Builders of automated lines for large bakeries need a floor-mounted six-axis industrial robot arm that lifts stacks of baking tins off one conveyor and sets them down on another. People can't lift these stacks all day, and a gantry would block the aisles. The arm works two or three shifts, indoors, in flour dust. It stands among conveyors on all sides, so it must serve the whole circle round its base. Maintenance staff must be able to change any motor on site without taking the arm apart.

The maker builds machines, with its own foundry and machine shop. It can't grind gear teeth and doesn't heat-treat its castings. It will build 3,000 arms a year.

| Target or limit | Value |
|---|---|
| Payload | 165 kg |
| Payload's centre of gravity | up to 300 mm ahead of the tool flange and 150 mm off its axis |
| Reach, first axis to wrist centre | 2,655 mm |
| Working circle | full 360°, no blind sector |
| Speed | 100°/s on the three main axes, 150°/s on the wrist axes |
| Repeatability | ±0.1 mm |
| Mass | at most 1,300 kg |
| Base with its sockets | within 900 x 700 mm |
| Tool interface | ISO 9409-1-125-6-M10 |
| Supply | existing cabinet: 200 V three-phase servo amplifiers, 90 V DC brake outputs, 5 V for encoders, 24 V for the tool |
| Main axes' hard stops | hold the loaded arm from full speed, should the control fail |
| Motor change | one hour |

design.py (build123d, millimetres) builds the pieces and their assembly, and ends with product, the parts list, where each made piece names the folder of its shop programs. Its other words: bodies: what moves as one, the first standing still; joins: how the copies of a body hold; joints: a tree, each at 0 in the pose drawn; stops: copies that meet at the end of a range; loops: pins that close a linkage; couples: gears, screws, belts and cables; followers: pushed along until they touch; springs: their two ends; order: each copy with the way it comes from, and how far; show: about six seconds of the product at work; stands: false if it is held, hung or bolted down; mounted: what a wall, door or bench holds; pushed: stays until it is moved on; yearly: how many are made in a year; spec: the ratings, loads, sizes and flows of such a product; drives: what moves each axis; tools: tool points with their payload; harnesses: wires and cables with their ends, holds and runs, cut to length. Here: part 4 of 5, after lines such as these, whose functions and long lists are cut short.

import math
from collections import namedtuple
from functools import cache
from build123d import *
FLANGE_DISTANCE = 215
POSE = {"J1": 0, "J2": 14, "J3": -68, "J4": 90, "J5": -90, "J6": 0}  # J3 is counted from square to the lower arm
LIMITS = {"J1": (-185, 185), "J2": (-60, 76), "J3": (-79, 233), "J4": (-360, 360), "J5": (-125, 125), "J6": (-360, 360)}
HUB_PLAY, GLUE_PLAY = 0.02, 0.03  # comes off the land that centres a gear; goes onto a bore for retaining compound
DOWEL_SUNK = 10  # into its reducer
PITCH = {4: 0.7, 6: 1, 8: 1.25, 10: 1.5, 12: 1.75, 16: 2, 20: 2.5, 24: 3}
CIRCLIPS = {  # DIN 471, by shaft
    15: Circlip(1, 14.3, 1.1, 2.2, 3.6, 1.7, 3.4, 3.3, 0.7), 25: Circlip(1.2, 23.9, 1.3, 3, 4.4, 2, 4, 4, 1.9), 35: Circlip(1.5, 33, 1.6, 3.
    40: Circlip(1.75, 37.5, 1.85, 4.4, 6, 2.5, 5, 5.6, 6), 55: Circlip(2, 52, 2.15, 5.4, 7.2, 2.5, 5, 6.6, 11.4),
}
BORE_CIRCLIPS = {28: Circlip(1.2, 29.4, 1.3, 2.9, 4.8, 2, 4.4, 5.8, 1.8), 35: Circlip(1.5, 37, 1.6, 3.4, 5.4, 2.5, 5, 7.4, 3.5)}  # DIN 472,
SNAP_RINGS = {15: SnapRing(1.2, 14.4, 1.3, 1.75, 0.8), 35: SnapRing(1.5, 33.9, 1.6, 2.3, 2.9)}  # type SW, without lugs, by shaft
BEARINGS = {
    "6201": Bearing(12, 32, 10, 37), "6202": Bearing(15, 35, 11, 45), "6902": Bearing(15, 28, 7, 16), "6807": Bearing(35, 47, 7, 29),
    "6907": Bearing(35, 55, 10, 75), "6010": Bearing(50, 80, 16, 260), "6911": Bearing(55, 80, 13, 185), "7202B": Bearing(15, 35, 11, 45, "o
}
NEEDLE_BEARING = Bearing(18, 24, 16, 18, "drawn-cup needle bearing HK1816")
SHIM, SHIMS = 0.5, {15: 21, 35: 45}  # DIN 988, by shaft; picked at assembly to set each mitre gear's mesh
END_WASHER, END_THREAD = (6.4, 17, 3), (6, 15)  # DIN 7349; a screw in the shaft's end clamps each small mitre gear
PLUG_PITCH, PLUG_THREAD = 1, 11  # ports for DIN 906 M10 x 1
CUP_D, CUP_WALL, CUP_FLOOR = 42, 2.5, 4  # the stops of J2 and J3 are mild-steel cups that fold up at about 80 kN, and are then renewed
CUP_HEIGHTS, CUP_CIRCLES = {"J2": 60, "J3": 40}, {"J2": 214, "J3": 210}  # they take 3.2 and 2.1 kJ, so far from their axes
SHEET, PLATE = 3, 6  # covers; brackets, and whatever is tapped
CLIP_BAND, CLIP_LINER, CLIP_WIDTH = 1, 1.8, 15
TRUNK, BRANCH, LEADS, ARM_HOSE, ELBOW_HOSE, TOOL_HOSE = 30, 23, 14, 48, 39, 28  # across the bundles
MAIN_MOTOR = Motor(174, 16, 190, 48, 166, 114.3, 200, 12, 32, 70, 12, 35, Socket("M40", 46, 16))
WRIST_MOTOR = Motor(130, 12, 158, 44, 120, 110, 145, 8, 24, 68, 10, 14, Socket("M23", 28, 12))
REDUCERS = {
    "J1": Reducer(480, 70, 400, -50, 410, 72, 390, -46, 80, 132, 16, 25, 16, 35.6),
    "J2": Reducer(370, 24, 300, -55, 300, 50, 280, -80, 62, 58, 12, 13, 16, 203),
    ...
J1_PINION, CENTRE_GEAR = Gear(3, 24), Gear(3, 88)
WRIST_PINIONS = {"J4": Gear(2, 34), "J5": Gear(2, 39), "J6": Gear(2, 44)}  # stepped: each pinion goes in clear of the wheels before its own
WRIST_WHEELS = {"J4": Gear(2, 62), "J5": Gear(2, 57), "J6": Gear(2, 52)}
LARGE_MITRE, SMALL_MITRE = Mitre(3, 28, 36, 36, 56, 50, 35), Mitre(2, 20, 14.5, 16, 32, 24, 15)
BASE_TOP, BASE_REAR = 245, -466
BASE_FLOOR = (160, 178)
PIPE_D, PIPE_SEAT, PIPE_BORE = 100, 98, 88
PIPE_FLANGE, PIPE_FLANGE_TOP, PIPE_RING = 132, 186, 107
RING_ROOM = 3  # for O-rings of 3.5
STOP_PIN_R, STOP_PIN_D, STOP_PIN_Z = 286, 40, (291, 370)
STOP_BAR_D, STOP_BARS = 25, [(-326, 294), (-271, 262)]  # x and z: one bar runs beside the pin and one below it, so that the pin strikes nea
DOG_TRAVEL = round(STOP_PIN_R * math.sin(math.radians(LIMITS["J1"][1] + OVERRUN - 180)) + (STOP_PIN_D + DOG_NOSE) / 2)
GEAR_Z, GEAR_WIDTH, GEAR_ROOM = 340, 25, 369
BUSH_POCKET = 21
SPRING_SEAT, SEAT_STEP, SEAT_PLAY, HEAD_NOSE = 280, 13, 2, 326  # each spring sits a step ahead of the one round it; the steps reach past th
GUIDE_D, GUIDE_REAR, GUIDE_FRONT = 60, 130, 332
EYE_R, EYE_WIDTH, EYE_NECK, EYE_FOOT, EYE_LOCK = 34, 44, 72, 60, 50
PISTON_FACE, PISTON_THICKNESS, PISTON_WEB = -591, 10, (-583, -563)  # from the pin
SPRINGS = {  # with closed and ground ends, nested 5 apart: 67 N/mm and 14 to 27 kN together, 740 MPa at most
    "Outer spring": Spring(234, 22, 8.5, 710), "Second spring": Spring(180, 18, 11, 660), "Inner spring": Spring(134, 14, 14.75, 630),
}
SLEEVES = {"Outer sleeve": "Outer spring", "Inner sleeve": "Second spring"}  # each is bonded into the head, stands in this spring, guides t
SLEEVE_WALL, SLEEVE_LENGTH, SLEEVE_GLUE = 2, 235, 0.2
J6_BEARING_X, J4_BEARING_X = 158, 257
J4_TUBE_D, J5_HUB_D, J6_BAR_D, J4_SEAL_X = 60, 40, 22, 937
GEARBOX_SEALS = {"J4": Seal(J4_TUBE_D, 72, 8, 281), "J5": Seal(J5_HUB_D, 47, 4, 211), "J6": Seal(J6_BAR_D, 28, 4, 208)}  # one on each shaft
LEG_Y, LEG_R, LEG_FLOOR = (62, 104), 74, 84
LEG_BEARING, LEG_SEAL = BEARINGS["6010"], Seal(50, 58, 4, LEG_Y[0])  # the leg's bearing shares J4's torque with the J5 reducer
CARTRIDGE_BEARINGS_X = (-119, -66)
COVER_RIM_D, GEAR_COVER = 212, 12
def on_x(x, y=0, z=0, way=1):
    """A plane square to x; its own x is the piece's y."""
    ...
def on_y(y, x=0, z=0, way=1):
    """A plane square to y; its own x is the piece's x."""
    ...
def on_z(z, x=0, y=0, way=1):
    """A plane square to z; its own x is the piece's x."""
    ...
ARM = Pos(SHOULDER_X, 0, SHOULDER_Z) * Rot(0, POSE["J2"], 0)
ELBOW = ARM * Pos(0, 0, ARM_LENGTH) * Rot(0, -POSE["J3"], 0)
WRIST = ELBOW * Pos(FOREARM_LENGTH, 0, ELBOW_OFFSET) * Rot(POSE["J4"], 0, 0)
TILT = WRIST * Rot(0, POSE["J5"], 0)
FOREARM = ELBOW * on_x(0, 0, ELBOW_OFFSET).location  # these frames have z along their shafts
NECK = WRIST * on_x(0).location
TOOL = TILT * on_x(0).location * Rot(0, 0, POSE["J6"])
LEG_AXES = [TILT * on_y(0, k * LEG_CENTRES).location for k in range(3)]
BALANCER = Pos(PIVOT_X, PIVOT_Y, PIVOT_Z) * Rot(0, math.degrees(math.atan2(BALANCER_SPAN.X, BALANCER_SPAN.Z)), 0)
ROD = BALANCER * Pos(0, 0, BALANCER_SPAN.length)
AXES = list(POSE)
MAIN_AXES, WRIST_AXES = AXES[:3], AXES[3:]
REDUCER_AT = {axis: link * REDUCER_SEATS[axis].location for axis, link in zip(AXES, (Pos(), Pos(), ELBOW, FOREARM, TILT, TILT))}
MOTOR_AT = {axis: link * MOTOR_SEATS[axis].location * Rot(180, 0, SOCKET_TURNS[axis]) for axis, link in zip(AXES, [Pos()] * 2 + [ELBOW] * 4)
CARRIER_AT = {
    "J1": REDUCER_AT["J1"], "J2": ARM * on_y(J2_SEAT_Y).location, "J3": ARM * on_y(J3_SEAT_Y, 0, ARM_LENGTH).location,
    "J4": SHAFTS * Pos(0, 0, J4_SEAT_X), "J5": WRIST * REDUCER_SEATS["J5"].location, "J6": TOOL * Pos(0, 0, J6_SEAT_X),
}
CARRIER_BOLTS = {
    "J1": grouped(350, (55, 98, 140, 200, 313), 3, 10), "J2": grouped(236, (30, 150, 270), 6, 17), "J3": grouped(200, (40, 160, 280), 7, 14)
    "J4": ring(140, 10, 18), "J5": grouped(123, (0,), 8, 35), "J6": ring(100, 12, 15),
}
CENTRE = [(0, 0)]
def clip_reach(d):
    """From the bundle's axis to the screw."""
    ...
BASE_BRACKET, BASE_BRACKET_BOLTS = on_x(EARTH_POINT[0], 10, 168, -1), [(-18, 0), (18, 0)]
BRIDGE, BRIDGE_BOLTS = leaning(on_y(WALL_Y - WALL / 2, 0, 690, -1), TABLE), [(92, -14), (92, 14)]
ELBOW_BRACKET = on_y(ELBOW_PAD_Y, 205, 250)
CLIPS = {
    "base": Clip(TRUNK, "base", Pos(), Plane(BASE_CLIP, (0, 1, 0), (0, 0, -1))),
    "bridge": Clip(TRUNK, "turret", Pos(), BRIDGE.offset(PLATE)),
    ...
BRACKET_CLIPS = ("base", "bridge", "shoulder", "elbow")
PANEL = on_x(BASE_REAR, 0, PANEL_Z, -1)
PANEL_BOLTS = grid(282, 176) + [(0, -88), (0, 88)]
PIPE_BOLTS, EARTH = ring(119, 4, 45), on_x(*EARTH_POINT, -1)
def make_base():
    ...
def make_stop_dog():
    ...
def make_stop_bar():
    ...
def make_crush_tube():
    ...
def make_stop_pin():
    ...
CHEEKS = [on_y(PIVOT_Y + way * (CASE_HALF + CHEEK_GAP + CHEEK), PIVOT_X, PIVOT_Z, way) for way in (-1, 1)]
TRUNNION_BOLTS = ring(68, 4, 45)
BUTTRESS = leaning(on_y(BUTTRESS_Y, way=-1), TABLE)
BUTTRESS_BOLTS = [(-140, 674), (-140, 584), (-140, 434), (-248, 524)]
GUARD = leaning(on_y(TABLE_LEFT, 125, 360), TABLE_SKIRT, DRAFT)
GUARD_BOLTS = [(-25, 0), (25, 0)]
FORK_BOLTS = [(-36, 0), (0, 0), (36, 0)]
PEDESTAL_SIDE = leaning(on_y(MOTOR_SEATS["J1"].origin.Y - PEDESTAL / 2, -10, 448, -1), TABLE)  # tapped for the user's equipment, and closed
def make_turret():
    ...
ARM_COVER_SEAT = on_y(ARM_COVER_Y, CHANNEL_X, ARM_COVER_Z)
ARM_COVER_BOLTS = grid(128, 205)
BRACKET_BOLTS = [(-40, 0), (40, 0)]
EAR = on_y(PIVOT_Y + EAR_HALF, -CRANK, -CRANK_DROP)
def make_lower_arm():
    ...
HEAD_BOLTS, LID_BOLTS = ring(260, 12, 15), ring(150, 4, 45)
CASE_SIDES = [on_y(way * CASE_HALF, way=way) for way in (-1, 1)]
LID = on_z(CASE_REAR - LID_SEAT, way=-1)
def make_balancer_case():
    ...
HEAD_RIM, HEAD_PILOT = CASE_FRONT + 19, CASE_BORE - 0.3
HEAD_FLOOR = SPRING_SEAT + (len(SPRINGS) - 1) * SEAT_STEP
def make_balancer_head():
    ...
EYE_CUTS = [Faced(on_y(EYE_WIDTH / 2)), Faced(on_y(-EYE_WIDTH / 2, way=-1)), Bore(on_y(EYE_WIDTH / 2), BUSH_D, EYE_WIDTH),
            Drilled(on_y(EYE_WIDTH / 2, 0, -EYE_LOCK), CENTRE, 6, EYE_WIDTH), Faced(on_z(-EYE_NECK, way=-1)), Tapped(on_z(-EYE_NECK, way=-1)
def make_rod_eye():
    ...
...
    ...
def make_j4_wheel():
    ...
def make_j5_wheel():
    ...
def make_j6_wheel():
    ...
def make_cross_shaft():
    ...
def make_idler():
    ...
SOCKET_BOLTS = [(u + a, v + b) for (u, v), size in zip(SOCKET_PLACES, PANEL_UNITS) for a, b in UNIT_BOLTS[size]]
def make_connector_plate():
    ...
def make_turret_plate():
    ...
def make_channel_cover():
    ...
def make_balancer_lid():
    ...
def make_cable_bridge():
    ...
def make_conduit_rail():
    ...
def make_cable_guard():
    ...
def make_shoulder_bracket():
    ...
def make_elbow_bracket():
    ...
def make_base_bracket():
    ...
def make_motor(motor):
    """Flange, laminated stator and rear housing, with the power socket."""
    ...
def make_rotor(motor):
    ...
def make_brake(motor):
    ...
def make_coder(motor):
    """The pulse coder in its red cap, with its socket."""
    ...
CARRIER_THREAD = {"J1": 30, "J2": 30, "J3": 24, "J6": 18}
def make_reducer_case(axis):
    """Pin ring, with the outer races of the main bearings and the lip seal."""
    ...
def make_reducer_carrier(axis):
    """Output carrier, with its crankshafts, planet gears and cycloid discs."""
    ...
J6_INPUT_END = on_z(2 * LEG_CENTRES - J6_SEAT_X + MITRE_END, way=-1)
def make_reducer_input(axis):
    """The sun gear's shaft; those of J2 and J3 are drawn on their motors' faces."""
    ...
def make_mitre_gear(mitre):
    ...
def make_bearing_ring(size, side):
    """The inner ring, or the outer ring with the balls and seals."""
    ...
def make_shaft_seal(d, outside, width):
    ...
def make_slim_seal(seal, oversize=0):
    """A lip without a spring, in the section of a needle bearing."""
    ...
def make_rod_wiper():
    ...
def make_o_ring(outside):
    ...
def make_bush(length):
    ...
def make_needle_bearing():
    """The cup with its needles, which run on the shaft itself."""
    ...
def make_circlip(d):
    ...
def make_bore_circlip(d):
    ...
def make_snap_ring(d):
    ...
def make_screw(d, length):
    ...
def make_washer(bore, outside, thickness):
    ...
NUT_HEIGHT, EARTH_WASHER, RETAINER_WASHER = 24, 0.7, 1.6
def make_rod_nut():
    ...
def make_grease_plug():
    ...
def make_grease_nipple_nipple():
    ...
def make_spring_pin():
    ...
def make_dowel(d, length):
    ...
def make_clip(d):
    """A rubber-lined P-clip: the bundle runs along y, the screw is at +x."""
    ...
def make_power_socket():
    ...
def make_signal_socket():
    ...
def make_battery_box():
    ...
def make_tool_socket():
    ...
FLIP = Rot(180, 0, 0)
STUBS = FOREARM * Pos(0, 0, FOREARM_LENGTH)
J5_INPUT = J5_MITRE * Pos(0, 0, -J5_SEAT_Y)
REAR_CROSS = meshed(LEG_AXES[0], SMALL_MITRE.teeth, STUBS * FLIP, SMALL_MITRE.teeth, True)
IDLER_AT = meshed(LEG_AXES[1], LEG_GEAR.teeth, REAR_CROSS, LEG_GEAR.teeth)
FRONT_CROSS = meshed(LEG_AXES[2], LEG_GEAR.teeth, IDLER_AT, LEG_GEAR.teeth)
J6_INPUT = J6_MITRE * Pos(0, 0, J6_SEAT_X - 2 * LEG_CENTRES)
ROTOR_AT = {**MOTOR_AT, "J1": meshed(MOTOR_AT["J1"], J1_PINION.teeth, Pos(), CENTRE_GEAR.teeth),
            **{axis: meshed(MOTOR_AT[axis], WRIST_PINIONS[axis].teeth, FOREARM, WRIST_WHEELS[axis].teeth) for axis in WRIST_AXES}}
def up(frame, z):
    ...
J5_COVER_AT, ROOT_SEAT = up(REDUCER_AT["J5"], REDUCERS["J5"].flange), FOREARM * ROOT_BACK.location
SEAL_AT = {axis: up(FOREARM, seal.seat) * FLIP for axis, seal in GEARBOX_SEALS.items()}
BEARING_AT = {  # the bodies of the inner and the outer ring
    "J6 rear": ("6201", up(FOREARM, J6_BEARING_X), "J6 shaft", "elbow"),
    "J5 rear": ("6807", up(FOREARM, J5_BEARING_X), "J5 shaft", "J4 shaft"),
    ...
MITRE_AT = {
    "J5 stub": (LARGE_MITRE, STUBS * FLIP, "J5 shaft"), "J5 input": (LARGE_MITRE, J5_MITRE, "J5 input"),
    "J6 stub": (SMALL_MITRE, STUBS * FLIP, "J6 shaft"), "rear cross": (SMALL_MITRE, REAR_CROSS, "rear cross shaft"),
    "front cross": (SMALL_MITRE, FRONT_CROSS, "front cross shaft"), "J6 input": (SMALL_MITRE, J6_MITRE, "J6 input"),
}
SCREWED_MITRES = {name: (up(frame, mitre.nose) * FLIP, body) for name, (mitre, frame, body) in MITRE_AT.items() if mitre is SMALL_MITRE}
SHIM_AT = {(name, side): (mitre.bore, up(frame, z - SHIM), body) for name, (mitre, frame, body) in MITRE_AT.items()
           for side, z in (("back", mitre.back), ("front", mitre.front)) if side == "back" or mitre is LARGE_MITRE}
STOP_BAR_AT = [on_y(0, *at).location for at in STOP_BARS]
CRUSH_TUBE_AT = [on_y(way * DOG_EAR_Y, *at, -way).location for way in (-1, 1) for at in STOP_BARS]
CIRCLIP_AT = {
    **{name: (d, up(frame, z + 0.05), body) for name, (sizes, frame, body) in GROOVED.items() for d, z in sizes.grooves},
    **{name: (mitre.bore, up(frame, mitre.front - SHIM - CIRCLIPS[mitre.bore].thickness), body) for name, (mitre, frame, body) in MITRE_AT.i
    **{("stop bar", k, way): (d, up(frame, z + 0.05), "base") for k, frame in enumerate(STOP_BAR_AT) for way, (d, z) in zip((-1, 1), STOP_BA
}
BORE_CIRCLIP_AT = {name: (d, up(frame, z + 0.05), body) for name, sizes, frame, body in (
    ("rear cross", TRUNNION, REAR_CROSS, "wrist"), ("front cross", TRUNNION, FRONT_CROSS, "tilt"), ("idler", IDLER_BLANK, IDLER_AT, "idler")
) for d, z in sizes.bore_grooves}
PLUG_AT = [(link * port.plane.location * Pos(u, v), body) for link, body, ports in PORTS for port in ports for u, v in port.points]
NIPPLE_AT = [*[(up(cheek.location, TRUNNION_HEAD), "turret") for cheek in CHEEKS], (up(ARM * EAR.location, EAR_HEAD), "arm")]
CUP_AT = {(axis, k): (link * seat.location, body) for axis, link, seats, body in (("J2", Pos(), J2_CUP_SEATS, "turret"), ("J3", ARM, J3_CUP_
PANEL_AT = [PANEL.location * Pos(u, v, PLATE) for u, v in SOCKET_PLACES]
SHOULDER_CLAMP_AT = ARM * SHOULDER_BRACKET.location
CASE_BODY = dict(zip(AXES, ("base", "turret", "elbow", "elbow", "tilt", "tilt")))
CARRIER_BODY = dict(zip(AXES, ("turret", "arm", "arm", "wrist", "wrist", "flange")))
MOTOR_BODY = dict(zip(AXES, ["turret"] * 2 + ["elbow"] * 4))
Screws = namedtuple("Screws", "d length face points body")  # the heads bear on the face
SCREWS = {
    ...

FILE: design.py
    **{f"{axis} pinion": Screws(10, 25, up(ROTOR_AT[axis], WRIST_MOTOR.reach + 3), CENTRE, f"{axis} rotor") for axis in WRIST_AXES},
    "centre gear": Screws(8, 25, Pos(0, 0, CENTRE_WEB), CENTRE_BOLTS, "J1 input"),
    **{f"{name} mitre": Screws(END_THREAD[0], 16, up(face, END_WASHER[2]), CENTRE, body) for name, (face, body) in SCREWED_MITRES.items()},
    **{f"trunnion {k + 1}": Screws(8, 20, up(cheek.location, TRUNNION_HEAD - 7), TRUNNION_BOLTS, "turret") for k, cheek in enumerate(CHEEKS)},
    "balancer head": Screws(10, 25, up(BALANCER, HEAD_RIM - 10), HEAD_BOLTS, "balancer"),
    "balancer lid": Screws(6, 12, up(BALANCER * LID.location, SHEET), LID_BOLTS, "balancer"),
    **{f"{axis} cup {k}": Screws(6, 12, up(place, CUP_FLOOR), CENTRE, body) for (axis, k), (place, body) in CUP_AT.items()},
    "forearm": Screws(10, 50, up(ROOT_SEAT, ROOT_WASHER[2]), ROOT_BOLTS, "elbow"),
    "retainer": Screws(6, 12, up(FOREARM * ROOT_SPIGOT.plane.location, RETAINER_WASHER), RETAINER_BOLTS, "elbow"),
    "gear cover": Screws(6, 16, up(TILT * LEG_FACE.location, GEAR_COVER - 6), LEG_BOLTS, "tilt"),
    "connector plate": Screws(6, 16, up(PANEL.location, PLATE), PANEL_BOLTS, "base"),
    "sockets": Screws(4, 10, up(PANEL.location, PLATE + 5), SOCKET_BOLTS, "base"),
    "cable pipe": Screws(6, 16, Pos(0, 0, PIPE_FLANGE_TOP), PIPE_BOLTS, "base"),
    "base bracket": Screws(6, 16, up(BASE_BRACKET.location, PLATE), BASE_BRACKET_BOLTS, "base"),
    "earth": Screws(6, 12, up(EARTH.location, EARTH_WASHER), CENTRE, "base"),
    "turret plate": Screws(6, 12, up(BUTTRESS.location, SHEET), BUTTRESS_BOLTS, "turret"),
    "cable guard": Screws(6, 12, up(GUARD.location, SHEET), GUARD_BOLTS, "turret"),
    "cable bridge": Screws(6, 16, up(BRIDGE.location, PLATE), BRIDGE_BOLTS, "turret"),
    "pedestal": Screws(10, 12, PEDESTAL_SIDE.location, FORK_BOLTS, "turret"),
    "channel cover": Screws(6, 12, up(ARM * ARM_COVER_SEAT.location, SHEET), ARM_COVER_BOLTS, "arm"),
    "shoulder bracket": Screws(6, 16, up(SHOULDER_CLAMP_AT, PLATE), BRACKET_BOLTS, "arm"),
    "elbow bracket": Screws(6, 16, up(ELBOW * ELBOW_BRACKET.location, PLATE), ELBOW_BRACKET_BOLTS, "elbow"),
    "tool socket": Screws(6, 16, up(ELBOW * TOOL_PANEL.location, 5), TOOL_PANEL_BOLTS, "elbow"),
    **{f"{name} clip": Screws(6, 10 if name in BRACKET_CLIPS else 12, up(c.link * c.plane.location, 2 * CLIP_BAND), [(clip_reach(c.d), 0)], c.body) for name, c in CLIPS.items()},
}


def placed_screws(d, length):
    return [s.face * Pos(u, v) * make_screw(d, length) for s in SCREWS.values() if s[:2] == (d, length) for u, v in s.points]


def placed(table, size, piece):
    return [row[1] * piece for row in table.values() if row[0] == size]


def placed_clips(d):
    return [c.link * c.plane.location * make_clip(d) for c in CLIPS.values() if c.d == d]


if __name__ == "__main__":
    cross_shaft, cross_spacer, cross_sleeve, trunnion_pin = make_cross_shaft(), make_cross_spacer(), make_cross_sleeve(), make_trunnion_pin()
    stop_bar, crush_tube, j2_cup, j3_cup = make_stop_bar(), make_crush_tube(), make_j2_crush_cup(), make_j3_crush_cup()
    grease_plug, grease_nipple = make_grease_plug(), make_grease_nipple_nipple()
    assembly = Compound(children=[
        Pos() * make_base(),  # Base-1
        PANEL.location * make_connector_plate(),  # Connector plate-1
        PANEL_AT[0] * make_power_socket(),  # Power socket-1
        PANEL_AT[1] * make_signal_socket(),  # Signal socket-1
        PANEL_AT[2] * make_battery_box(),  # Battery box-1
        EARTH.location * make_washer(6.4, 11, EARTH_WASHER),  # Earth lock washer-1
        BASE_BRACKET.location * make_base_bracket(),  # Base bracket-1
        *[place * stop_bar for place in STOP_BAR_AT],  # Stop bar
        *[place * crush_tube for place in CRUSH_TUBE_AT],  # Crush tube
        Pos() * make_stop_dog(),  # Stop dog-1
        Pos(STOP_PIN_R, 0) * make_stop_pin(),  # Stop pin-1
        Pos() * make_cable_pipe(),  # Cable pipe-1
        Pos(0, 0, BASE_FLOOR[1] - RING_ROOM / 2) * make_o_ring(PIPE_RING),  # Pipe O-ring-1
        Pos() * make_centre_gear(),  # Centre gear-1
        Pos(0, 0, GEAR_ROOM + 12) * FLIP * make_shaft_seal(PIPE_D, 120, 12),  # Pipe seal-1
        Pos() * make_turret(),  # Turret-1
        BUTTRESS.location * make_turret_plate(),  # Turret plate-1
        GUARD.location * make_cable_guard(),  # Cable guard-1
        BRIDGE.location * make_cable_bridge(),  # Cable bridge-1
        ARM * make_lower_arm(),  # Lower arm-1
        ARM * ARM_COVER_SEAT.location * make_channel_cover(),  # Channel cover-1
        SHOULDER_CLAMP_AT * make_shoulder_bracket(),  # Shoulder bracket-1
        *[CUP_AT["J2", k][0] * j2_cup for k in (1, 2)],  # J2 crush cup
        *[CUP_AT["J3", k][0] * j3_cup for k in (1, 2)],  # J3 crush cup
        ARM * EAR.location * make_ear_pin(),  # Ear pin-1
        BALANCER * make_balancer_case(),  # Balancer case-1
        BALANCER * make_balancer_head(),  # Balancer head-1
        BALANCER * LID.location * make_balancer_lid(),  # Balancer lid-1
        *[cheek.location * trunnion_pin for cheek in CHEEKS],  # Trunnion pin
        *[up(BALANCER * side.location, -BUSH_POCKET) * make_bush(20) for side in CASE_SIDES],  # Short bush
        BALANCER * make_rod_guide(),  # Rod guide-1
        up(BALANCER, WIPER_SEAT) * make_rod_wiper(),  # Rod wiper-1
        up(BALANCER, WIPER_SEAT - 41) * make_bush(40),  # Long bush-1
        ROD * on_y(-20).location * make_bush(40),  # Long bush-2
        up(BALANCER, GUIDE_REAR + 1) * make_bush(40),  # Long bush-3
        ROD * on_y(0, 0, -EYE_LOCK).location * make_spring_pin(),  # Spring pin-1
        ROD * make_balancer_rod(),  # Balancer rod-1
        ROD * make_rod_eye(),  # Rod eye-1
        ROD * make_piston(),  # Piston-1
        up(ROD, PISTON_WEB[0] - NUT_HEIGHT) * make_rod_nut(),  # Rod nut-1
        up(ROD, PISTON_FACE) * make_outer_spring(),  # Outer spring-1
        up(ROD, PISTON_FACE + SEAT_STEP) * make_second_spring(),  # Second spring-1
        up(ROD, PISTON_FACE + 2 * SEAT_STEP) * make_inner_spring(),  # Inner spring-1
        up(BALANCER, SPRING_SEAT + SEAT_STEP - SLEEVE_LENGTH) * make_outer_sleeve(),  # Outer sleeve-1
        up(BALANCER, HEAD_FLOOR - SLEEVE_LENGTH) * make_inner_sleeve(),  # Inner sleeve-1
        ELBOW * make_elbow_housing(),  # Elbow housing-1
        ELBOW * ELBOW_BRACKET.location * make_elbow_bracket(),  # Elbow bracket-1
        ELBOW * TOOL_PANEL.location * make_tool_socket(),  # Tool socket-1
        FOREARM * make_forearm(),  # Forearm-1
        FOREARM * RAIL.location * make_conduit_rail(),  # Conduit rail-1
        FOREARM * make_j4_shaft(),  # J4 shaft-1
        FOREARM * make_j5_shaft(),  # J5 shaft-1
        FOREARM * make_j6_shaft(),  # J6 shaft-1
        up(FOREARM, J4_SEAL_X) * make_shaft_seal(J4_TUBE_D, 80, 8),  # J4 seal-1
        SEAL_AT["J4"] * make_shaft_seal(*GEARBOX_SEALS["J4"][:3]),  # Root seal-1
        SEAL_AT["J5"] * make_slim_seal(GEARBOX_SEALS["J5"], GLUE_PLAY),  # J5 seal-1
        SEAL_AT["J6"] * make_slim_seal(GEARBOX_SEALS["J6"]),  # J6 seal-1
        REDUCER_AT["J4"] * Pos(*J4_DOWEL[0], DOWEL_SUNK - CASE_DOWEL[1]) * make_dowel(*CASE_DOWEL),  # Case dowel-1
        *[ROOT_SEAT * Pos(u, v) * make_washer(*ROOT_WASHER) for u, v in ROOT_BOLTS],  # Hard washer M10
        FOREARM * make_j4_wheel(),  # J4 wheel-1
        FOREARM * make_j5_wheel(),  # J5 wheel-1
        FOREARM * make_j6_wheel(),  # J6 wheel-1
        ROTOR_AT["J1"] * make_j1_pinion(),  # J1 pinion-1
        ROTOR_AT["J4"] * make_j4_pinion(),  # J4 pinion-1
        ROTOR_AT["J5"] * make_j5_pinion(),  # J5 pinion-1
        ROTOR_AT["J6"] * make_j6_pinion(),  # J6 pinion-1
        up(ROTOR_AT["J1"], MAIN_MOTOR.reach + 0.5) * make_washer(13, 37, 3),  # Washer M12-1
        *[up(ROTOR_AT[axis], WRIST_MOTOR.reach + 0.5) * make_washer(10.5, 30, 2.5) for axis in WRIST_AXES],  # Washer M10
        *[FOREARM * ROOT_SPIGOT.plane.location * Pos(u, v) * make_washer(6.4, 18, RETAINER_WASHER) for u, v in RETAINER_BOLTS],  # Washer M6
        WRIST * make_wrist_body(),  # Wrist body-1
        NECK * make_cartridge(),  # Cartridge-1
        NECK * make_cartridge_spacer(),  # Cartridge spacer-1
        STUBS * make_j5_stub(),  # J5 stub-1
        STUBS * make_j6_stub(),  # J6 stub-1
        STUBS * make_j5_coupling(),  # J5 coupling-1
        STUBS * make_j6_coupling(),  # J6 coupling-1
        up(STUBS, NEEDLE_X) * make_needle_bearing(),  # Needle bearing-1
        *placed(MITRE_AT, LARGE_MITRE, make_mitre_gear(LARGE_MITRE)),  # Large mitre gear
        *placed(MITRE_AT, SMALL_MITRE, make_mitre_gear(SMALL_MITRE)),  # Small mitre gear
        *placed(SHIM_AT, 15, make_washer(15.1, SHIMS[15], SHIM)),  # Shim 15
        *placed(SHIM_AT, 35, make_washer(35.1, SHIMS[35], SHIM)),  # Shim 35
        LEG_AXES[0] * make_wrist_trunnion(),  # Wrist trunnion-1
        up(LEG_AXES[0], LEG_SEAL.seat) * make_slim_seal(LEG_SEAL),  # Leg seal-1
        *[place * cross_shaft for place in (REAR_CROSS, FRONT_CROSS)],  # Cross shaft
        *[place * cross_spacer for place in (REAR_CROSS, FRONT_CROSS)],  # Cross spacer
        *[place * cross_sleeve for place in (REAR_CROSS, FRONT_CROSS)],  # Cross sleeve
        *[face * make_washer(*END_WASHER) for face, body in SCREWED_MITRES.values()],  # End washer
        *placed(BORE_CIRCLIP_AT, 28, make_bore_circlip(28)),  # Bore circlip 28
        *placed(BORE_CIRCLIP_AT, 35, make_bore_circlip(35)),  # Bore circlip 35
        LEG_AXES[1] * make_idler_pin(),  # Idler pin-1
        IDLER_AT * make_idler(),  # Idler-1
        TILT * make_tilt_housing(),  # Tilt housing-1
        TILT * LEG_FACE.location * make_gear_cover(),  # Gear cover-1
        J5_COVER_AT * make_j5_cover(),  # J5 cover-1
        TOOL * make_tool_flange(),  # Tool flange-1
        TOOL * Pos(*TOOL_DOWEL[0], J6_FACE - DOWEL_SUNK) * make_dowel(*DOWEL),  # Dowel-1
        REDUCER_AT["J1"] * make_reducer_case("J1"),  # J1 reducer case-1
        CARRIER_AT["J1"] * make_reducer_carrier("J1"),  # J1 reducer carrier-1
        REDUCER_AT["J1"] * make_reducer_input("J1"),  # J1 reducer input-1
        REDUCER_AT["J2"] * make_reducer_case("J2"),  # J2 reducer case-1
        CARRIER_AT["J2"] * make_reducer_carrier("J2"),  # J2 reducer carrier-1
        ROTOR_AT["J2"] * make_reducer_input("J2"),  # J2 reducer input-1
        REDUCER_AT["J3"] * make_reducer_case("J3"),  # J3 reducer case-1
        CARRIER_AT["J3"] * make_reducer_carrier("J3"),  # J3 reducer carrier-1
        ROTOR_AT["J3"] * make_reducer_input("J3"),  # J3 reducer input-1
        REDUCER_AT["J4"] * make_reducer_case("J4"),  # J4 reducer case-1
        CARRIER_AT["J4"] * make_reducer_carrier("J4"),  # J4 reducer carrier-1
        REDUCER_AT["J4"] * make_reducer_input("J4"),  # J4 reducer input-1
        REDUCER_AT["J5"] * make_reducer_case("J5"),  # J5 reducer case-1
        CARRIER_AT["J5"] * make_reducer_carrier("J5"),  # J5 reducer carrier-1
        J5_INPUT * make_reducer_input("J5"),  # J5 reducer input-1
        REDUCER_AT["J6"] * make_reducer_case("J6"),  # J6 reducer case-1
        CARRIER_AT["J6"] * make_reducer_carrier("J6"),  # J6 reducer carrier-1
        J6_INPUT * make_reducer_input("J6"),  # J6 reducer input-1
        *[MOTOR_AT[axis] * make_motor(MAIN_MOTOR) for axis in MAIN_AXES],  # Main motor
        *[ROTOR_AT[axis] * make_rotor(MAIN_MOTOR) for axis in MAIN_AXES],  # Main rotor
        *[MOTOR_AT[axis] * make_brake(MAIN_MOTOR) for axis in MAIN_AXES],  # Main brake
        *[MOTOR_AT[axis] * make_coder(MAIN_MOTOR) for axis in MAIN_AXES],  # Main encoder
        *[up(MOTOR_AT[axis], 7.5) * make_o_ring(MAIN_MOTOR.pilot) for axis in MAIN_AXES],  # Main O-ring
        *[MOTOR_AT[axis] * make_motor(WRIST_MOTOR) for axis in WRIST_AXES],  # Wrist motor
        *[ROTOR_AT[axis] * make_rotor(WRIST_MOTOR) for axis in WRIST_AXES],  # Wrist rotor
        *[MOTOR_AT[axis] * make_brake(WRIST_MOTOR) for axis in WRIST_AXES],  # Wrist brake
        *[MOTOR_AT[axis] * make_coder(WRIST_MOTOR) for axis in WRIST_AXES],  # Wrist encoder
        *[up(MOTOR_AT[axis], 7.5) * make_o_ring(WRIST_MOTOR.pilot) for axis in WRIST_AXES],  # Wrist O-ring
        *placed(BEARING_AT, "6201", make_bearing_ring("6201", "inner")),  # Bearing 6201 inner
        *placed(BEARING_AT, "6201", make_bearing_ring("6201", "outer")),  # Bearing 6201 outer
        *placed(BEARING_AT, "6202", make_bearing_ring("6202", "inner")),  # Bearing 6202 inner
        *placed(BEARING_AT, "6202", make_bearing_ring("6202", "outer")),  # Bearing 6202 outer
        *placed(BEARING_AT, "6807", make_bearing_ring("6807", "inner")),  # Bearing 6807 inner
        *placed(BEARING_AT, "6807", make_bearing_ring("6807", "outer")),  # Bearing 6807 outer
        *placed(BEARING_AT, "6010", make_bearing_ring("6010", "inner")),  # Bearing 6010 inner
        *placed(BEARING_AT, "6010", make_bearing_ring("6010", "outer")),  # Bearing 6010 outer
        *placed(BEARING_AT, "6902", make_bearing_ring("6902", "inner")),  # Bearing 6902 inner
        *placed(BEARING_AT, "6902", make_bearing_ring("6902", "outer")),  # Bearing 6902 outer
        *placed(BEARING_AT, "6907", make_bearing_ring("6907", "inner")),  # Bearing 6907 inner
        *placed(BEARING_AT, "6907", make_bearing_ring("6907", "outer")),  # Bearing 6907 outer
        *placed(BEARING_AT, "6911", make_bearing_ring("6911", "inner")),  # Bearing 6911 inner
        *placed(BEARING_AT, "6911", make_bearing_ring("6911", "outer")),  # Bearing 6911 outer
        *placed(BEARING_AT, "7202B", make_bearing_ring("7202B", "inner")),  # Bearing 7202B inner
        *placed(BEARING_AT, "7202B", make_bearing_ring("7202B", "outer")),  # Bearing 7202B outer
        *placed(CIRCLIP_AT, 15, make_circlip(15)),  # Circlip 15
        *placed(CIRCLIP_AT, 25, make_circlip(25)),  # Circlip 25
        *placed(CIRCLIP_AT, 35, make_circlip(35)),  # Circlip 35
        *placed(CIRCLIP_AT, 40, make_circlip(40)),  # Circlip 40
        *placed(CIRCLIP_AT, 55, make_circlip(55)),  # Circlip 55
        up(FOREARM, J6_FRONT + BEARINGS["6902"].width + 0.05) * make_snap_ring(15),  # Snap ring 15-1
        up(FOREARM, J5_FRONT + BEARINGS["6807"].width + 0.05) * make_snap_ring(35),  # Snap ring 35-1
        *placed_clips(LEADS),  # Clip 14
        *placed_clips(BRANCH),  # Clip 23
        *placed_clips(TOOL_HOSE),  # Clip 28
        *placed_clips(TRUNK),  # Clip 30
        *placed_clips(ELBOW_HOSE),  # Clip 39
        *placed_clips(ARM_HOSE),  # Clip 48
        *[place * grease_plug for place, body in PLUG_AT],  # Grease plug
        *[place * grease_nipple for place, body in NIPPLE_AT],  # Grease nipple
        *placed_screws(4, 10),  # Screw M4x10
        *placed_screws(4, 16),  # Screw M4x16
        *placed_screws(6, 10),  # Screw M6x10
        *placed_screws(6, 12),  # Screw M6x12
        *placed_screws(6, 16),  # Screw M6x16
        *placed_screws(8, 20),  # Screw M8x20
        *placed_screws(8, 25),  # Screw M8x25
        *placed_screws(8, 35),  # Screw M8x35
        *placed_screws(10, 12),  # Screw M10x12
        *placed_screws(10, 25),  # Screw M10x25
        *placed_screws(10, 45),  # Screw M10x45
        *placed_screws(10, 50),  # Screw M10x50
        *placed_screws(10, 80),  # Screw M10x80
        *placed_screws(12, 30),  # Screw M12x30
        *placed_screws(12, 35),  # Screw M12x35
        *placed_screws(12, 60),  # Screw M12x60
        *placed_screws(16, 55),  # Screw M16x55
        *placed_screws(16, 70),  # Screw M16x70
    ])


# ================================================================ the product
def point(frame, *xyz):
    return [round(v, 3) for v in (frame * Pos(*xyz)).position]


def heading(frame, *xyz):
    return [round(v, 6) for v in ((frame * Pos(*(xyz or (0, 0, 1)))).position - frame.position).normalized()]


def number(table, name):
    """Which copy of its size a row of a table is."""
    return [key for key, row in table.items() if row[0] == table[name][0]].index(name) + 1


def bearing(name):
    return [f"Bearing {BEARING_AT[name][0]} {side}-{number(BEARING_AT, name)}" for side in ("inner", "outer")]


def shim(*name):
    return f"Shim {SHIM_AT[name][0]}-{number(SHIM_AT, name)}"

def mitre_gear(name):
    return f"{'Large' if MITRE_AT[name][0] is LARGE_MITRE else 'Small'} mitre gear-{number(MITRE_AT, name)}"


def end_washer(name):
    return f"End washer-{list(SCREWED_MITRES).index(name) + 1}"


def bore_circlip(name):
    return f"Bore circlip {BORE_CIRCLIP_AT[name][0]}-{number(BORE_CIRCLIP_AT, name)}"


def circlip(name):
    return f"Circlip {CIRCLIP_AT[name][0]}-{number(CIRCLIP_AT, name)}"


def clip(name):
    return f"Clip {CLIPS[name].d}-{number(CLIPS, name)}"


def screws(name):
    own = SCREWS[name]
    owners = [other for other, s in SCREWS.items() if s[:2] == own[:2] for _ in s.points]
    return [f"Screw M{own.d}x{own.length}-{k + 1}" for k, other in enumerate(owners) if other == name]


def of_motor(axis, *parts):
    k = AXES.index(axis)
    return [f"{'Main' if k < 3 else 'Wrist'} {part}-{k % 3 + 1}" for part in parts]


def of_reducer(axis, *parts):
    return [f"{axis} reducer {part}-1" for part in parts or ("case", "carrier", "input")]


def female(d, plane, points, depth):
    return [{"male": False, "d": d, "pitch": PITCH[d], "from": point(plane.location, u, v, 0), "to": point(plane.location, u, v, -depth)} for u, v in points]


def male(d, start, end, pitch=None):
    return [{"male": True, "d": d, "pitch": pitch or PITCH[d], "from": [0, 0, start], "to": [0, 0, end]}]


def made(material, finish, *names):
    return {name: {"folder": name.lower().replace(" ", "_"), "material": material, "finish": finish} for name in names}


def bought(name, material, finish, grams, **more):
    return {"bought": name, "material": material, "finish": finish, "grams": grams, **more}


YELLOW, GREY, BLACK, RED = "#f2c40f paint", "#3b3d42 paint", "#141418 paint", "#c4162c plastic"
pieces = {
    **made("ductile iron", GREY, "Base"),
    **made("cast iron", YELLOW, "Balancer case", "Balancer head"),
    **made("ductile iron", YELLOW, "Turret", "Lower arm", "Wrist body", "Tilt housing", "Rod eye"),
    **made("aluminium A356", YELLOW, "Elbow housing", "Forearm", "J5 cover", "Gear cover"),
    **made("mild steel S235", YELLOW, "Turret plate", "Cable guard", "Channel cover", "Shoulder bracket", "Elbow bracket", "Balancer lid", "J2 crush cup"),
    **made("mild steel S235", BLACK, "Connector plate", "Cable bridge", "Base bracket"),
    **made("mild steel S235", "zinc steel", "Conduit rail"),
    **made("mild steel S235", "blackened steel", "Crush tube", "J3 crush cup"),
    **made("steel C45", "steel", "Cable pipe", "Piston", "Cartridge spacer", "Cross spacer", "Cross sleeve"),
    **made("steel C45", "blackened steel", "Rod guide"),
    **made("alloy steel 42CrMo4", "steel", "J4 shaft", "J5 shaft", "J6 shaft", "J5 stub", "J5 coupling", "J6 coupling", "Wrist trunnion", "Idler pin"),
    **made("alloy steel 42CrMo4", "blackened steel", "Trunnion pin", "Ear pin", "Tool flange", "Stop bar", "Stop pin", "Stop dog"),
    **made("alloy steel 42CrMo4", "chrome", "Balancer rod"),
    **made("alloy steel 42CrMo4", "steel", "Centre gear", "J1 pinion", "J4 pinion", "J5 pinion", "J6 pinion", "J4 wheel", "J5 wheel", "J6 wheel", "Cross shaft", "Idler"),
    **made("case-hardening steel 16MnCr5", "steel", "J6 stub"),
    **made("aluminium 7075-T6", "aluminium", "Cartridge"),
    **made("spring steel", "steel", *SPRINGS),  # shot-peened 51CrV4 bar; all of one hand
    **made("phenolic laminate", "brown plastic", *SLEEVES),
    "Power socket": bought("modular heavy-duty panel socket, size 24B, 400 V: 4 modules of 3 x 40 A for 10 mm2, 2 modules of 6 x 16 A, earth on the frame", "aluminium", "grey paint", 420),
    "Signal socket": bought("heavy-duty panel socket, size 24B, 250 V: 64 crimp contacts of 10 A", "aluminium", "grey paint", 380),
    "Battery box": bought("panel battery box with 4 D cells, 6 V, and a 1 A fuse", "ABS", "black plastic", 780),
    "Tool socket": bought("end-effector junction box, 24 V, four sockets", "aluminium", "#9a9ca4 paint", 350),
    "Pipe seal": bought("rotary shaft seal 100 x 120 x 12, type A, nbr", "rubber", "black rubber", 90),
    "Leg seal": bought("slim shaft seal G 50 x 58 x 4, nbr", "rubber NBR", "black rubber", 4.5),
    "J4 seal": bought("rotary shaft seal 60 x 80 x 8, type A, fkm", "rubber FKM", "black rubber", 38),
    "Root seal": bought("rotary shaft seal 60 x 72 x 8, type A, fkm", "rubber FKM", "black rubber", 22),
    "J5 seal": bought("slim shaft seal G 40 x 47 x 4, nbr", "rubber NBR", "black rubber", 3.3),
    "J6 seal": bought("slim shaft seal G 22 x 28 x 4, nbr", "rubber NBR", "black rubber", 1.8),
    "Rod wiper": bought("metal-cased rod wiper 40 x 50 x 7, nbr", "rubber NBR", "black rubber", 14),
    "Main O-ring": bought("O-ring 107 x 3.5, NBR", "rubber NBR", "black rubber", 4),
    "Wrist O-ring": bought("O-ring 103 x 3.5, NBR", "rubber NBR", "black rubber", 4),
    "Pipe O-ring": bought("O-ring 100 x 3.5, NBR", "rubber NBR", "black rubber", 4),
    "Needle bearing": bought("{4}, {0} x {1} x {2}".format(*NEEDLE_BEARING), "bearing steel", "ground steel", NEEDLE_BEARING.grams),
    "Short bush": bought("wrapped bronze bush with grease pockets 40 x 44 x 20", "bronze", "bronze", 42),
    "Long bush": bought("wrapped bronze bush with grease pockets 40 x 44 x 40", "bronze", "bronze", 84),
    "Spring pin": bought("slotted spring pin ISO 8752 6 x 40, heavy duty", "spring steel", "blackened spring steel", 5.4),
    "Dowel": bought("hardened dowel pin 6 m6 x 16, steel, ISO 8734", "steel", "ground steel", 3.6),
    "Case dowel": bought("hardened dowel pin 10 m6 x 24, steel, ISO 8734", "steel", "ground steel", 14.7),
    "Rod nut": bought("self-locking hexagon nut DIN 985 M24, class 10", "steel", "zinc steel", 110, threads=female(24, on_z(NUT_HEIGHT), CENTRE, NUT_HEIGHT)),
    "Grease plug": bought("taper screw plug DIN906 M10x1, steel, hexagon socket 5", "steel", "blackened steel", 3.9, threads=male(10, 0, -8, PLUG_PITCH)),
    "Grease nipple": bought("grease nipple M6, DIN 71412 A, straight", "zinc steel", "zinc steel", 3.1, threads=male(6, 0, -5.5)),
    "Hard washer M10": bought("heavy washer DIN 7349 M10, 25 x 4, 200 HV", "steel", "blackened steel", 12.7),
    "End washer": bought("heavy washer DIN 7349 M6, 17 x 3, 200 HV", "steel", "blackened steel", 4.6),
    "Washer M12": bought("large washer ISO7093 M12, 37 x 3", "steel", "zinc steel", 22),
    "Washer M10": bought("large washer ISO7093 M10, 30 x 2.5", "steel", "zinc steel", 12),
    "Washer M6": bought("large washer ISO7093 M6, 18 x 1.6", "steel", "zinc steel", 2.8),
    "Earth lock washer": bought("serrated lock washer DIN 6798 A M6, 11 x 0.7", "spring steel", "zinc steel", 0.4),
    "Large mitre gear": bought("hardened and ground mitre gear, module 3, 28 teeth, splined bore 35", "steel", "ground steel", 400),
    "Small mitre gear": bought("hardened and ground mitre gear, module 2, 20 teeth, splined bore 15", "steel", "ground steel", 70),
    **{f"Shim {d}": bought(f"shim ring {d} x {outside} x {SHIM}, steel, DIN 988", "steel", "steel", round(0.06 * d, 1)) for d, outside in SHIMS.items()},
    **{f"Circlip {d}": bought(f"shaft circlip DIN 471 {d} x {c.thickness}, groove {c.groove} x {c.slot}", "spring steel", "blackened spring steel", c.grams, flexible=True) for d, c in CIRCLIPS.items()},
    **{f"Bore circlip {d}": bought(f"bore circlip DIN 472 {d} x {c.thickness}, groove {c.groove} x {c.slot}", "spring steel", "blackened spring steel", c.grams, flexible=True) for d, c in BORE_CIRCLIPS.items()},
    **{f"Snap ring {d}": bought(f"shaft snap ring SW {d} x {c.thickness}, groove {c.groove} x {c.slot}", "spring steel", "blackened spring steel", c.grams, flexible=True) for d, c in SNAP_RINGS.items()},
    **{f"Clip {c.d}": bought(f"cushioned cable clamp with long tab, for a bundle of {c.d}, M6", "zinc steel", "zinc steel", round(0.7 * c.d)) for c in CLIPS.values()},
    **{f"Screw M{s.d}x{s.length}": {"bought": f"ISO4762 M{s.d}x{s.length}", "finish": "blackened steel"} for s in SCREWS.values()},  # class 12.9, set with thread locker, and tightened as 8.8 in aluminium
}
pieces["Balancer rod"]["threads"] = male(24, *ROD_THREADS[0]) + male(24, *ROD_THREADS[1])
pieces["Rod eye"]["threads"] = female(24, EYE_CUTS[-1].plane, CENTRE, EYE_CUTS[-1].depth)
for size, b in BEARINGS.items():
    for side, share in (("inner", 0.3), ("outer", 0.7)):
        pieces[f"Bearing {size} {side}"] = bought(f"{b.kind} {size}, {b.bore} x {b.outside} x {b.width}", "bearing steel", "ground steel", round(share * b.grams, 1))
for kind, motor, rating, grams in (("Main", MAIN_MOTOR, "30 N m, 5.5 kW", (15000, 6500, 2600, 900)), ("Wrist", WRIST_MOTOR, "12 N m, 2.7 kW", (7000, 3100, 1300, 600))):
    name = f"AC servo motor 200 V, {motor.amps} A, {rating}, 4000 rpm, with 90 V spring brake and absolute encoder, flange {motor.square}"
    pieces[f"{kind} motor"] = bought(name, "steel", BLACK, grams[0])
    pieces[f"{kind} rotor"] = bought(name, "steel", "steel", grams[1], threads=female(motor.end_screw, on_z(motor.reach), CENTRE, 30))
    pieces[f"{kind} brake"] = bought(name, "steel", "zinc steel", grams[2])
    pieces[f"{kind} encoder"] = bought(name, "PBT-GF30", RED, grams[3])
for axis, torque, grams in zip(AXES, (4900, 6000, 4400, 1225, 1000, 600), ((38000, 76000, 5200), (14000, 58000, 1400), (9500, 38000, 2000), (4800, 8400, 520), (3700, 7400, 1000), (5000, 3800, 140))):
    unit = REDUCERS[axis]
    name = f"{'hollow ' * (axis in ('J1', 'J4'))}cycloidal reducer with main bearings, {torque} N m, {unit.ratio} to 1"
    for part, finish, mass in zip(("case", "carrier", "input"), (BLACK, "blackened steel", "steel"), grams):
        pieces[f"{axis} reducer {part}"] = bought(name, "steel", finish, mass)
    if axis in CARRIER_THREAD:
        pieces[f"{axis} reducer carrier"]["threads"] = female(unit.out_screw, on_z(unit.face), CARRIER_BOLTS[axis], CARRIER_THREAD[axis])
pieces["J1 reducer input"]["threads"] = female(8, on_z(GEAR_Z - BASE_TOP), CENTRE_BOLTS, 14.9)
pieces["J6 reducer input"]["threads"] = female(END_THREAD[0], J6_INPUT_END, CENTRE, END_THREAD[1])
pieces["J5 reducer case"]["threads"] = female(6, J5_COVER_THREADS.plane, J5_COVER_BOLTS, J5_COVER_THREADS.depth)

RETAINERS = [f"Washer M6-{k + 1}" for k in range(len(RETAINER_BOLTS))]
ROOT_WASHERS = [f"Hard washer M10-{k + 1}" for k in range(len(ROOT_BOLTS))]
CRUSH_TUBES = [f"Crush tube-{k + 1}" for k in range(len(CRUSH_TUBE_AT))]
bodies = {
    "base": ["Base-1", "Connector plate-1", "Power socket-1", "Signal socket-1", "Battery box-1", "Earth lock washer-1", "Base bracket-1", "Cable pipe-1", "Pipe O-ring-1", "Stop bar-1", "Stop bar-2", *CRUSH_TUBES],
    "dog": ["Stop dog-1"],
    "turret": ["Turret-1", "Pipe seal-1", "Stop pin-1", "Turret plate-1", "Cable guard-1", "Cable bridge-1", "Trunnion pin-1", "Trunnion pin-2"],
    "arm": ["Lower arm-1", "Channel cover-1", "Shoulder bracket-1", "Ear pin-1"],
    "elbow": ["Elbow housing-1", "Forearm-1", "J4 seal-1", "Root seal-1", "Case dowel-1", "Elbow bracket-1", "Tool socket-1", "Conduit rail-1", *RETAINERS, *ROOT_WASHERS],
    "wrist": ["Wrist body-1", "Cartridge-1", "Wrist trunnion-1", "Cross spacer-1"],
    "tilt": ["Tilt housing-1", "Gear cover-1", "J5 cover-1", "Leg seal-1", "Cross spacer-2", "Idler pin-1"],
    "flange": ["Tool flange-1", "Dowel-1"],
    "balancer": ["Balancer case-1", "Balancer head-1", "Balancer lid-1", "Rod guide-1", "Rod wiper-1", "Short bush-1", "Short bush-2", "Long bush-1", "Long bush-3", *[f"{name}-1" for name in (*SPRINGS, *SLEEVES)]],
    "balancer rod": ["Balancer rod-1", "Rod eye-1", "Spring pin-1", "Long bush-2", "Piston-1", "Rod nut-1"],
    "J1 input": ["J1 reducer input-1", "Centre gear-1"],
    "J1 rotor": ["J1 pinion-1", "Washer M12-1"],
    "J2 rotor": ["J2 reducer input-1"],
    "J3 rotor": ["J3 reducer input-1"],
    **{f"{axis} rotor": [f"{axis} pinion-1", f"Washer M10-{k + 1}"] for k, axis in enumerate(WRIST_AXES)},
    "J4 shaft": ["J4 shaft-1", "J5 seal-1", "J4 wheel-1", "J4 reducer input-1"],
    "J5 shaft": ["J5 shaft-1", "J6 seal-1", "Snap ring 35-1", "J5 wheel-1", "J5 coupling-1", "J5 stub-1", "Needle bearing-1", "Cartridge spacer-1"],
    "J5 input": ["J5 reducer input-1"],
    "J6 shaft": ["J6 shaft-1", "Snap ring 15-1", "J6 wheel-1", "J6 coupling-1", "J6 stub-1"],
    "rear cross shaft": ["Cross shaft-1", "Cross sleeve-1"],
    "idler": ["Idler-1"],
    "front cross shaft": ["Cross shaft-2", "Cross sleeve-2"],
    "J6 input": ["J6 reducer input-1"],
}
for axis in AXES:
    bodies[CASE_BODY[axis]] += of_reducer(axis, "case")
    bodies[CARRIER_BODY[axis]] += of_reducer(axis, "carrier")
    bodies[MOTOR_BODY[axis]] += of_motor(axis, "motor", "brake", "encoder", "O-ring")
    bodies[f"{axis} rotor"] += of_motor(axis, "rotor")
for name, row in BEARING_AT.items():
    for copy, body in zip(bearing(name), row[2:]):
        bodies[body].append(copy)
for name, row in MITRE_AT.items():
    bodies[row[2]] += [mitre_gear(name), shim(name, "back"), end_washer(name) if name in SCREWED_MITRES else shim(name, "front")]
for name, row in BORE_CIRCLIP_AT.items():
    bodies[row[2]].append(bore_circlip(name))
for name, row in CIRCLIP_AT.items():
    bodies[row[2]].append(circlip(name))
for (axis, k), (place, body) in CUP_AT.items():
    bodies[body].append(f"{axis} crush cup-{k}")
for name, row in CLIPS.items():
    bodies[row.body].append(clip(name))
for name, row in SCREWS.items():
    bodies[row.body] += screws(name)
FITTINGS = {f"{name}-{k + 1}": row for name, table in (("Grease plug", PLUG_AT), ("Grease nipple", NIPPLE_AT)) for k, row in enumerate(table)}
BRIDGE_PLUGS = [copy for copy, (place, body) in FITTINGS.items() if body == "tilt"][:len(TILT_PORTS)]
for copy, (place, body) in FITTINGS.items():
    bodies[body].append(copy)


def hinge(name, on, moves, frame, **more):
    return {"name": name, "type": "hinge", "on": on, "moves": moves, "at": point(frame), "axis": heading(frame), **more}


def main_axis(name, on, moves, frame):
    return hinge(name, on, moves, frame, range=[limit - POSE[name] for limit in LIMITS[name]])


joints = [
    main_axis("J1", "base", "turret", REDUCER_AT["J1"]),
    main_axis("J2", "turret", "arm", ARM * on_y(0).location),
    main_axis("J3", "arm", "elbow", ELBOW * on_y(0, way=-1).location),
    main_axis("J4", "elbow", "wrist", NECK),
    main_axis("J5", "wrist", "tilt", LEG_AXES[0]),
    main_axis("J6", "tilt", "flange", up(TOOL, FLANGE_DISTANCE)),
    hinge("balancer", "turret", "balancer", BALANCER * on_y(0).location),
    {"name": "balancer rod", "type": "slide", "on": "balancer", "moves": "balancer rod", "at": point(BALANCER, 0, 0, HEAD_NOSE - 20), "axis": heading(BALANCER)},
    {"name": "dog", "type": "slide", "on": "base", "moves": "dog", "at": point(STOP_BAR_AT[0]), "axis": [0, 1, 0], "range": [-DOG_TRAVEL, DOG_TRAVEL]},
    hinge("J1 input", "turret", "J1 input", Pos(0, 0, GEAR_Z)),
    *[hinge(f"{axis} rotor", MOTOR_BODY[axis], f"{axis} rotor", ROTOR_AT[axis]) for axis in AXES],
    hinge("J4 shaft", "elbow", "J4 shaft", up(FOREARM, J4_BEARING_X)),
    hinge("J5 shaft", "elbow", "J5 shaft", up(NECK, CARTRIDGE_BEARINGS_X[1])),
    hinge("J6 shaft", "elbow", "J6 shaft", up(NECK, CARTRIDGE_BEARINGS_X[1])),
    hinge("J5 input", "tilt", "J5 input", J5_INPUT),
    hinge("rear cross shaft", "tilt", "rear cross shaft", up(REAR_CROSS, LEG_FLOOR)),
    hinge("idler", "tilt", "idler", up(IDLER_AT, LEG_FLOOR)),
    hinge("front cross shaft", "tilt", "front cross shaft", up(FRONT_CROSS, LEG_FLOOR)),
    hinge("J6 input", "tilt", "J6 input", J6_INPUT),
]


def geared(follows, drive, ratio, *between, **more):
    return {"follows": follows, "drive": drive, "ratio": ratio, "between": list(between), **more}


# The J5 shaft also turns once with J4, and the J6 shaft with J4 and J5; the controller adds these shares, and each couple here follows one axis
couples = [
    *[geared(follows, follows[:2], REDUCERS[follows[:2]].ratio, *of_reducer(follows[:2], "input", "carrier"), unit=True)
      for follows in ("J1 input", "J2 rotor", "J3 rotor", "J4 shaft", "J5 input", "J6 input")],
    geared("J1 rotor", "J1 input", CENTRE_GEAR.teeth / J1_PINION.teeth, "J1 pinion-1", "Centre gear-1"),
    geared("front cross shaft", "J6 input", -1, "Small mitre gear-3", "Small mitre gear-4"),
    geared("idler", "front cross shaft", -1, "Idler-1", "Cross shaft-2"),
    geared("rear cross shaft", "idler", -1, "Cross shaft-1", "Idler-1"),
    geared("J6 shaft", "rear cross shaft", 1, "Small mitre gear-1", "Small mitre gear-2"),
    geared("J5 shaft", "J5 input", 1 - 1 / REDUCERS["J5"].ratio, "Large mitre gear-1", "Large mitre gear-2"),  # the input is counted from the case, which turns against it
    *[geared(f"{axis} rotor", f"{axis} shaft", -WRIST_WHEELS[axis].teeth / WRIST_PINIONS[axis].teeth, f"{axis} pinion-1", f"{axis} wheel-1") for axis in WRIST_AXES],
]
# Bushes, lip seals, dowels and the rings that are shut in between shoulders get their grip from their own tolerances and are drawn size on size
# The faces that close a grease room (reducer flanges and carriers, forearm, wrist covers) are laid with liquid gasket
PRESSED_RINGS = {  # the inner ring's shaft, and the outer ring's housing unless the ring slides in it
    **{f"{axis} {end}": (f"{axis} shaft-1",) for axis in WRIST_AXES for end in ("rear", "front")},
    "cartridge rear": ("J5 stub-1",), "cartridge front": ("J5 stub-1",), "stub": ("J6 stub-1",),
    "rear cross low": ("Cross shaft-1",), "rear cross high": ("Cross shaft-1",), "front cross low": ("Cross shaft-2",), "front cross high": ("Cross shaft-2",),
    "idler": ("Idler pin-1", "Idler-1"), "leg": ("Wrist trunnion-1",),
}
joins = [[a, b, "press"] for a, b in (
    ("Pipe seal-1", "Turret-1"), ("Leg seal-1", "Tilt housing-1"), ("Wrist trunnion-1", "Wrist body-1"), ("Idler pin-1", "Tilt housing-1"), ("Ear pin-1", "Lower arm-1"),
    ("Short bush-1", "Balancer case-1"), ("Short bush-2", "Balancer case-1"), ("Long bush-2", "Rod eye-1"), ("Spring pin-1", "Rod eye-1"),
    ("Rod guide-1", "Balancer head-1"), ("Long bush-1", "Rod guide-1"), ("Long bush-3", "Rod guide-1"), ("Rod wiper-1", "Rod guide-1"),
    ("Stop pin-1", "Turret-1"), ("Stop bar-1", "Base-1"), ("Stop bar-2", "Base-1"), ("J4 seal-1", "Forearm-1"), ("Needle bearing-1", "J5 stub-1"), ("Dowel-1", "J6 reducer carrier-1"),
    ("Root seal-1", "Forearm-1"), ("J5 seal-1", "J4 shaft-1"), ("J6 seal-1", "J5 shaft-1"), ("Case dowel-1", "J4 reducer case-1"),
    *[pair for name, seats in PRESSED_RINGS.items() for pair in zip(bearing(name), seats)])]
joins.append([bearing("J5 rear")[1], "J4 shaft-1", "glue"])  # retaining compound
joins += [[f"{name}-1", "Balancer head-1", "glue"] for name in SLEEVES]  # epoxy
joins.append([circlip("ear pin"), "Ear pin-1", "snap"])
joins += [[circlip(("stop bar", k, way)), f"Stop bar-{k + 1}", "snap"] for k in range(len(STOP_BARS)) for way in (-1, 1)]


# ---------------------------------------------------------------- order of assembly
def put(copies, frame=None, travel=0):
    """A step that comes in along the frame's z: from above, or from below if the travel is negative."""
    step = {"put": [copies] if isinstance(copies, str) else copies}
    return {**step, "from": heading(frame, 0, 0, travel), "travel": abs(travel)} if travel else step


def put_along(copies, frame, *moves):
    """A step with several straight moves, given in the frame from the copy's place outward."""
    return {**put(copies), "path": [[round(Vector(move).length * v, 3) for v in heading(frame, *move)] for move in moves]}


def group(name, *steps):
    return {"group": name, "steps": list(steps)}


def screw_in(name):
    return put(screws(name), SCREWS[name].face, SCREWS[name].length + 25)


def screw_in_from_outside(name, washers=()):
    """For screws behind a flare: each is brought in toward the axis first."""
    s = SCREWS[name]
    return [put_along(copy, s.face, (0, 0, s.length + 12), (1.5 * u, 1.5 * v, 0)) for copies in (washers, screws(name)) for copy, (u, v) in zip(copies, s.points)]


def screw_in_fittings(copies):
    return [put(copy, FITTINGS[copy][0], 15) for copy in copies]


def fit_plate(copy, name):
    return put(copy, SCREWS[name].face, 30), screw_in(name)


def fit_clips(*names):
    return [step for name in names for step in fit_plate(clip(name), f"{name} clip")]


def fit_cups(axis):
    return [step for k in (1, 2) for step in (put(f"{axis} crush cup-{k}", CUP_AT[axis, k][0], 20), put(screws(f"{axis} cup {k}"), CUP_AT[axis, k][0], CUP_HEIGHTS[axis] + 15))]


def fit_motor(axis):
    frame, hubs = ROTOR_AT[axis], [copy for copy in bodies[f"{axis} rotor"] if "rotor" not in copy and "Screw" not in copy]
    return [group(f"{axis} motor", put(of_motor(axis, "motor", "rotor", "brake", "encoder")), *[put(copy, frame, 80) for copy in hubs], screw_in(f"{axis} pinion")),
            put(of_motor(axis, "O-ring"), frame, -20), put(f"@{axis} motor", frame, -160), screw_in(f"{axis} motor")]


def fit_cross_shaft(name, k, frame):
    """From above, with the upper bearing pressed on at the bench."""
    return [group(name, put(f"Cross shaft-{k}"), put(bearing(f"{name} high"), frame, -65), put(f"Cross sleeve-{k}", frame, -55)), put(bore_circlip(name), frame, 50), put(f"@{name}", frame, 100)]


def mitre_stack(name):
    keepers = [end_washer(name), *screws(f"{name} mitre")] if name in SCREWED_MITRES else [shim(name, "front"), circlip(name)]
    return shim(name, "back"), mitre_gear(name), *keepers


def fit_mitre(name, travel):
    return [put(copy, MITRE_AT[name][1], -travel) for copy in mitre_stack(name)]


def fit_stop_bar(k):
    return put(f"Stop bar-{k + 1}", STOP_BAR_AT[k], 300), *[put(circlip(("stop bar", k, way)), STOP_BAR_AT[k], 10 * way) for way in (-1, 1)]


order = [
    put("Base-1"), put("Pipe O-ring-1", Pos(), 100), put("Cable pipe-1", Pos(), 100), screw_in("cable pipe"),
    put("Stop dog-1", Pos(), 60), put(CRUSH_TUBES, Pos(), 60), *fit_stop_bar(0), *fit_stop_bar(1),
    put(of_reducer("J1"), Pos(), 220), screw_in("J1 case"), put("Centre gear-1", Pos(), 70), screw_in("centre gear"),
    group("turret", put("Turret-1"), put("Pipe seal-1", Pos(), -70), put("Stop pin-1", Pos(), -60)), put("@turret", Pos(), 120), screw_in("J1 carrier"),
    *fit_plate("Cable bridge-1", "cable bridge"), *fit_plate("Turret plate-1", "turret plate"), *fit_cups("J2"), screw_in("pedestal"),
    put(of_reducer("J2", "case", "carrier"), REDUCER_AT["J2"], 100), screw_in("J2 case"), *fit_motor("J2"), *fit_motor("J1"),
    put("Lower arm-1", REDUCER_AT["J2"], 100), screw_in("J2 carrier"), *fit_cups("J3"),
    group("eye", put("Rod eye-1"), put("Long bush-2", REDUCER_AT["J2"], 50)),
    group("head", put("Balancer head-1"), put("Rod guide-1", ROD, 210), put("Long bush-1", ROD, 60), put("Long bush-3", ROD, -50), put("Rod wiper-1", ROD, 20),
          *[put(f"{name}-1", ROD, -280) for name in reversed(SLEEVES)]),
    # A press presets the springs and holds the piston down for its nut, and a jack through the lid's opening pushes the eye out to its pin
    group("spring pack", put("Balancer rod-1"), put("@eye", ROD, 40), put("Spring pin-1", REDUCER_AT["J2"], 50), put("@head", ROD, -560),
          *[put(f"{name}-1", ROD, -540) for name in reversed(SPRINGS)], put("Piston-1", ROD, -70), put("Rod nut-1", ROD, -35)),
    group("balancer", put("Balancer case-1"), *[put(f"Short bush-{k + 1}", cheek.location, 30) for k, cheek in enumerate(CHEEKS)], put("@spring pack", ROD, 520), screw_in("balancer head")),
    put("@balancer", BALANCER * on_x(0).location, -400),
    *[step for k, cheek in enumerate(CHEEKS) for step in (put(f"Trunnion pin-{k + 1}", cheek.location, 80), screw_in(f"trunnion {k + 1}"))],
    put("Ear pin-1", REDUCER_AT["J2"], 150), put(circlip("ear pin"), REDUCER_AT["J2"], -10), *fit_plate("Balancer lid-1", "balancer lid"),
    group("J5 line", put("J5 shaft-1"), put(bearing("J5 rear"), FOREARM, -40), put("J6 seal-1", FOREARM, -30)),
    group("J4 line", put("J4 shaft-1"), put(bearing("J4 rear"), FOREARM, -70)),
    group("forearm", put("Forearm-1"), put("J4 seal-1", FOREARM, 90), put("Root seal-1", FOREARM, -35),
          put("@J4 line", FOREARM, -800), *fit_plate(RETAINERS, "retainer"), put(bearing("J4 front"), FOREARM, 100), put("J4 wheel-1", FOREARM, -60), put(circlip("J4 shaft"), FOREARM, -15),
          put("@J5 line", FOREARM, -900), put("J5 seal-1", FOREARM, -30), put("J5 wheel-1", FOREARM, -35), put(circlip("J5 shaft"), FOREARM, -10),
          put(bearing("J5 front"), FOREARM, 65), put("Snap ring 35-1", FOREARM, 55),
          put("J6 shaft-1", FOREARM, 950), put("J6 wheel-1", FOREARM, -45), put(bearing("J6 rear"), FOREARM, -15), put(bearing("J6 front"), FOREARM, 40), put("Snap ring 15-1", FOREARM, 35)),
    group("elbow", put("Elbow housing-1"), put(of_reducer("J3", "case", "carrier"), REDUCER_AT["J3"], 100), screw_in("J3 case"),
          put("@forearm", FOREARM, 130), *screw_in_from_outside("forearm", ROOT_WASHERS)),
    put("@elbow", REDUCER_AT["J3"], -100), screw_in("J3 carrier"), *fit_motor("J3"), *fit_motor("J6"), *fit_motor("J5"), *fit_motor("J4"),
    group("J6 stub", put("J6 stub-1"), put(bearing("stub"), NECK, -45)),
    group("J5 stub", put("J5 stub-1"), put("Needle bearing-1", NECK, 25), put("@J6 stub", NECK, -150), put(bore_circlip("stub"), NECK, -40),
          put("J6 coupling-1", NECK, -30), put("J5 coupling-1", NECK, -80)),
    group("cartridge", put("Cartridge-1"), put(bearing("cartridge front"), NECK, 20), put("Cartridge spacer-1", NECK, -170), put(bearing("cartridge rear"), NECK, -130),
          put("@J5 stub", NECK, -220), *fit_mitre("J5 stub", 50), *fit_mitre("J6 stub", 25)),
    group("trunnion", put("Wrist trunnion-1"), put(bearing("leg"), REAR_CROSS, -55)),
    group("idler", put("Idler-1"), put(bearing("idler"), IDLER_AT, -20), put(bore_circlip("idler"), IDLER_AT, -10)),
    group("J4 reducer", put(of_reducer("J4")), put("Case dowel-1", NECK, -50)),
    group("J5 reducer", put(of_reducer("J5")), *fit_mitre("J5 input", 30)),
    group("J6 reducer", put(of_reducer("J6")), *fit_mitre("J6 input", 25), put("Dowel-1", TOOL, 20)),
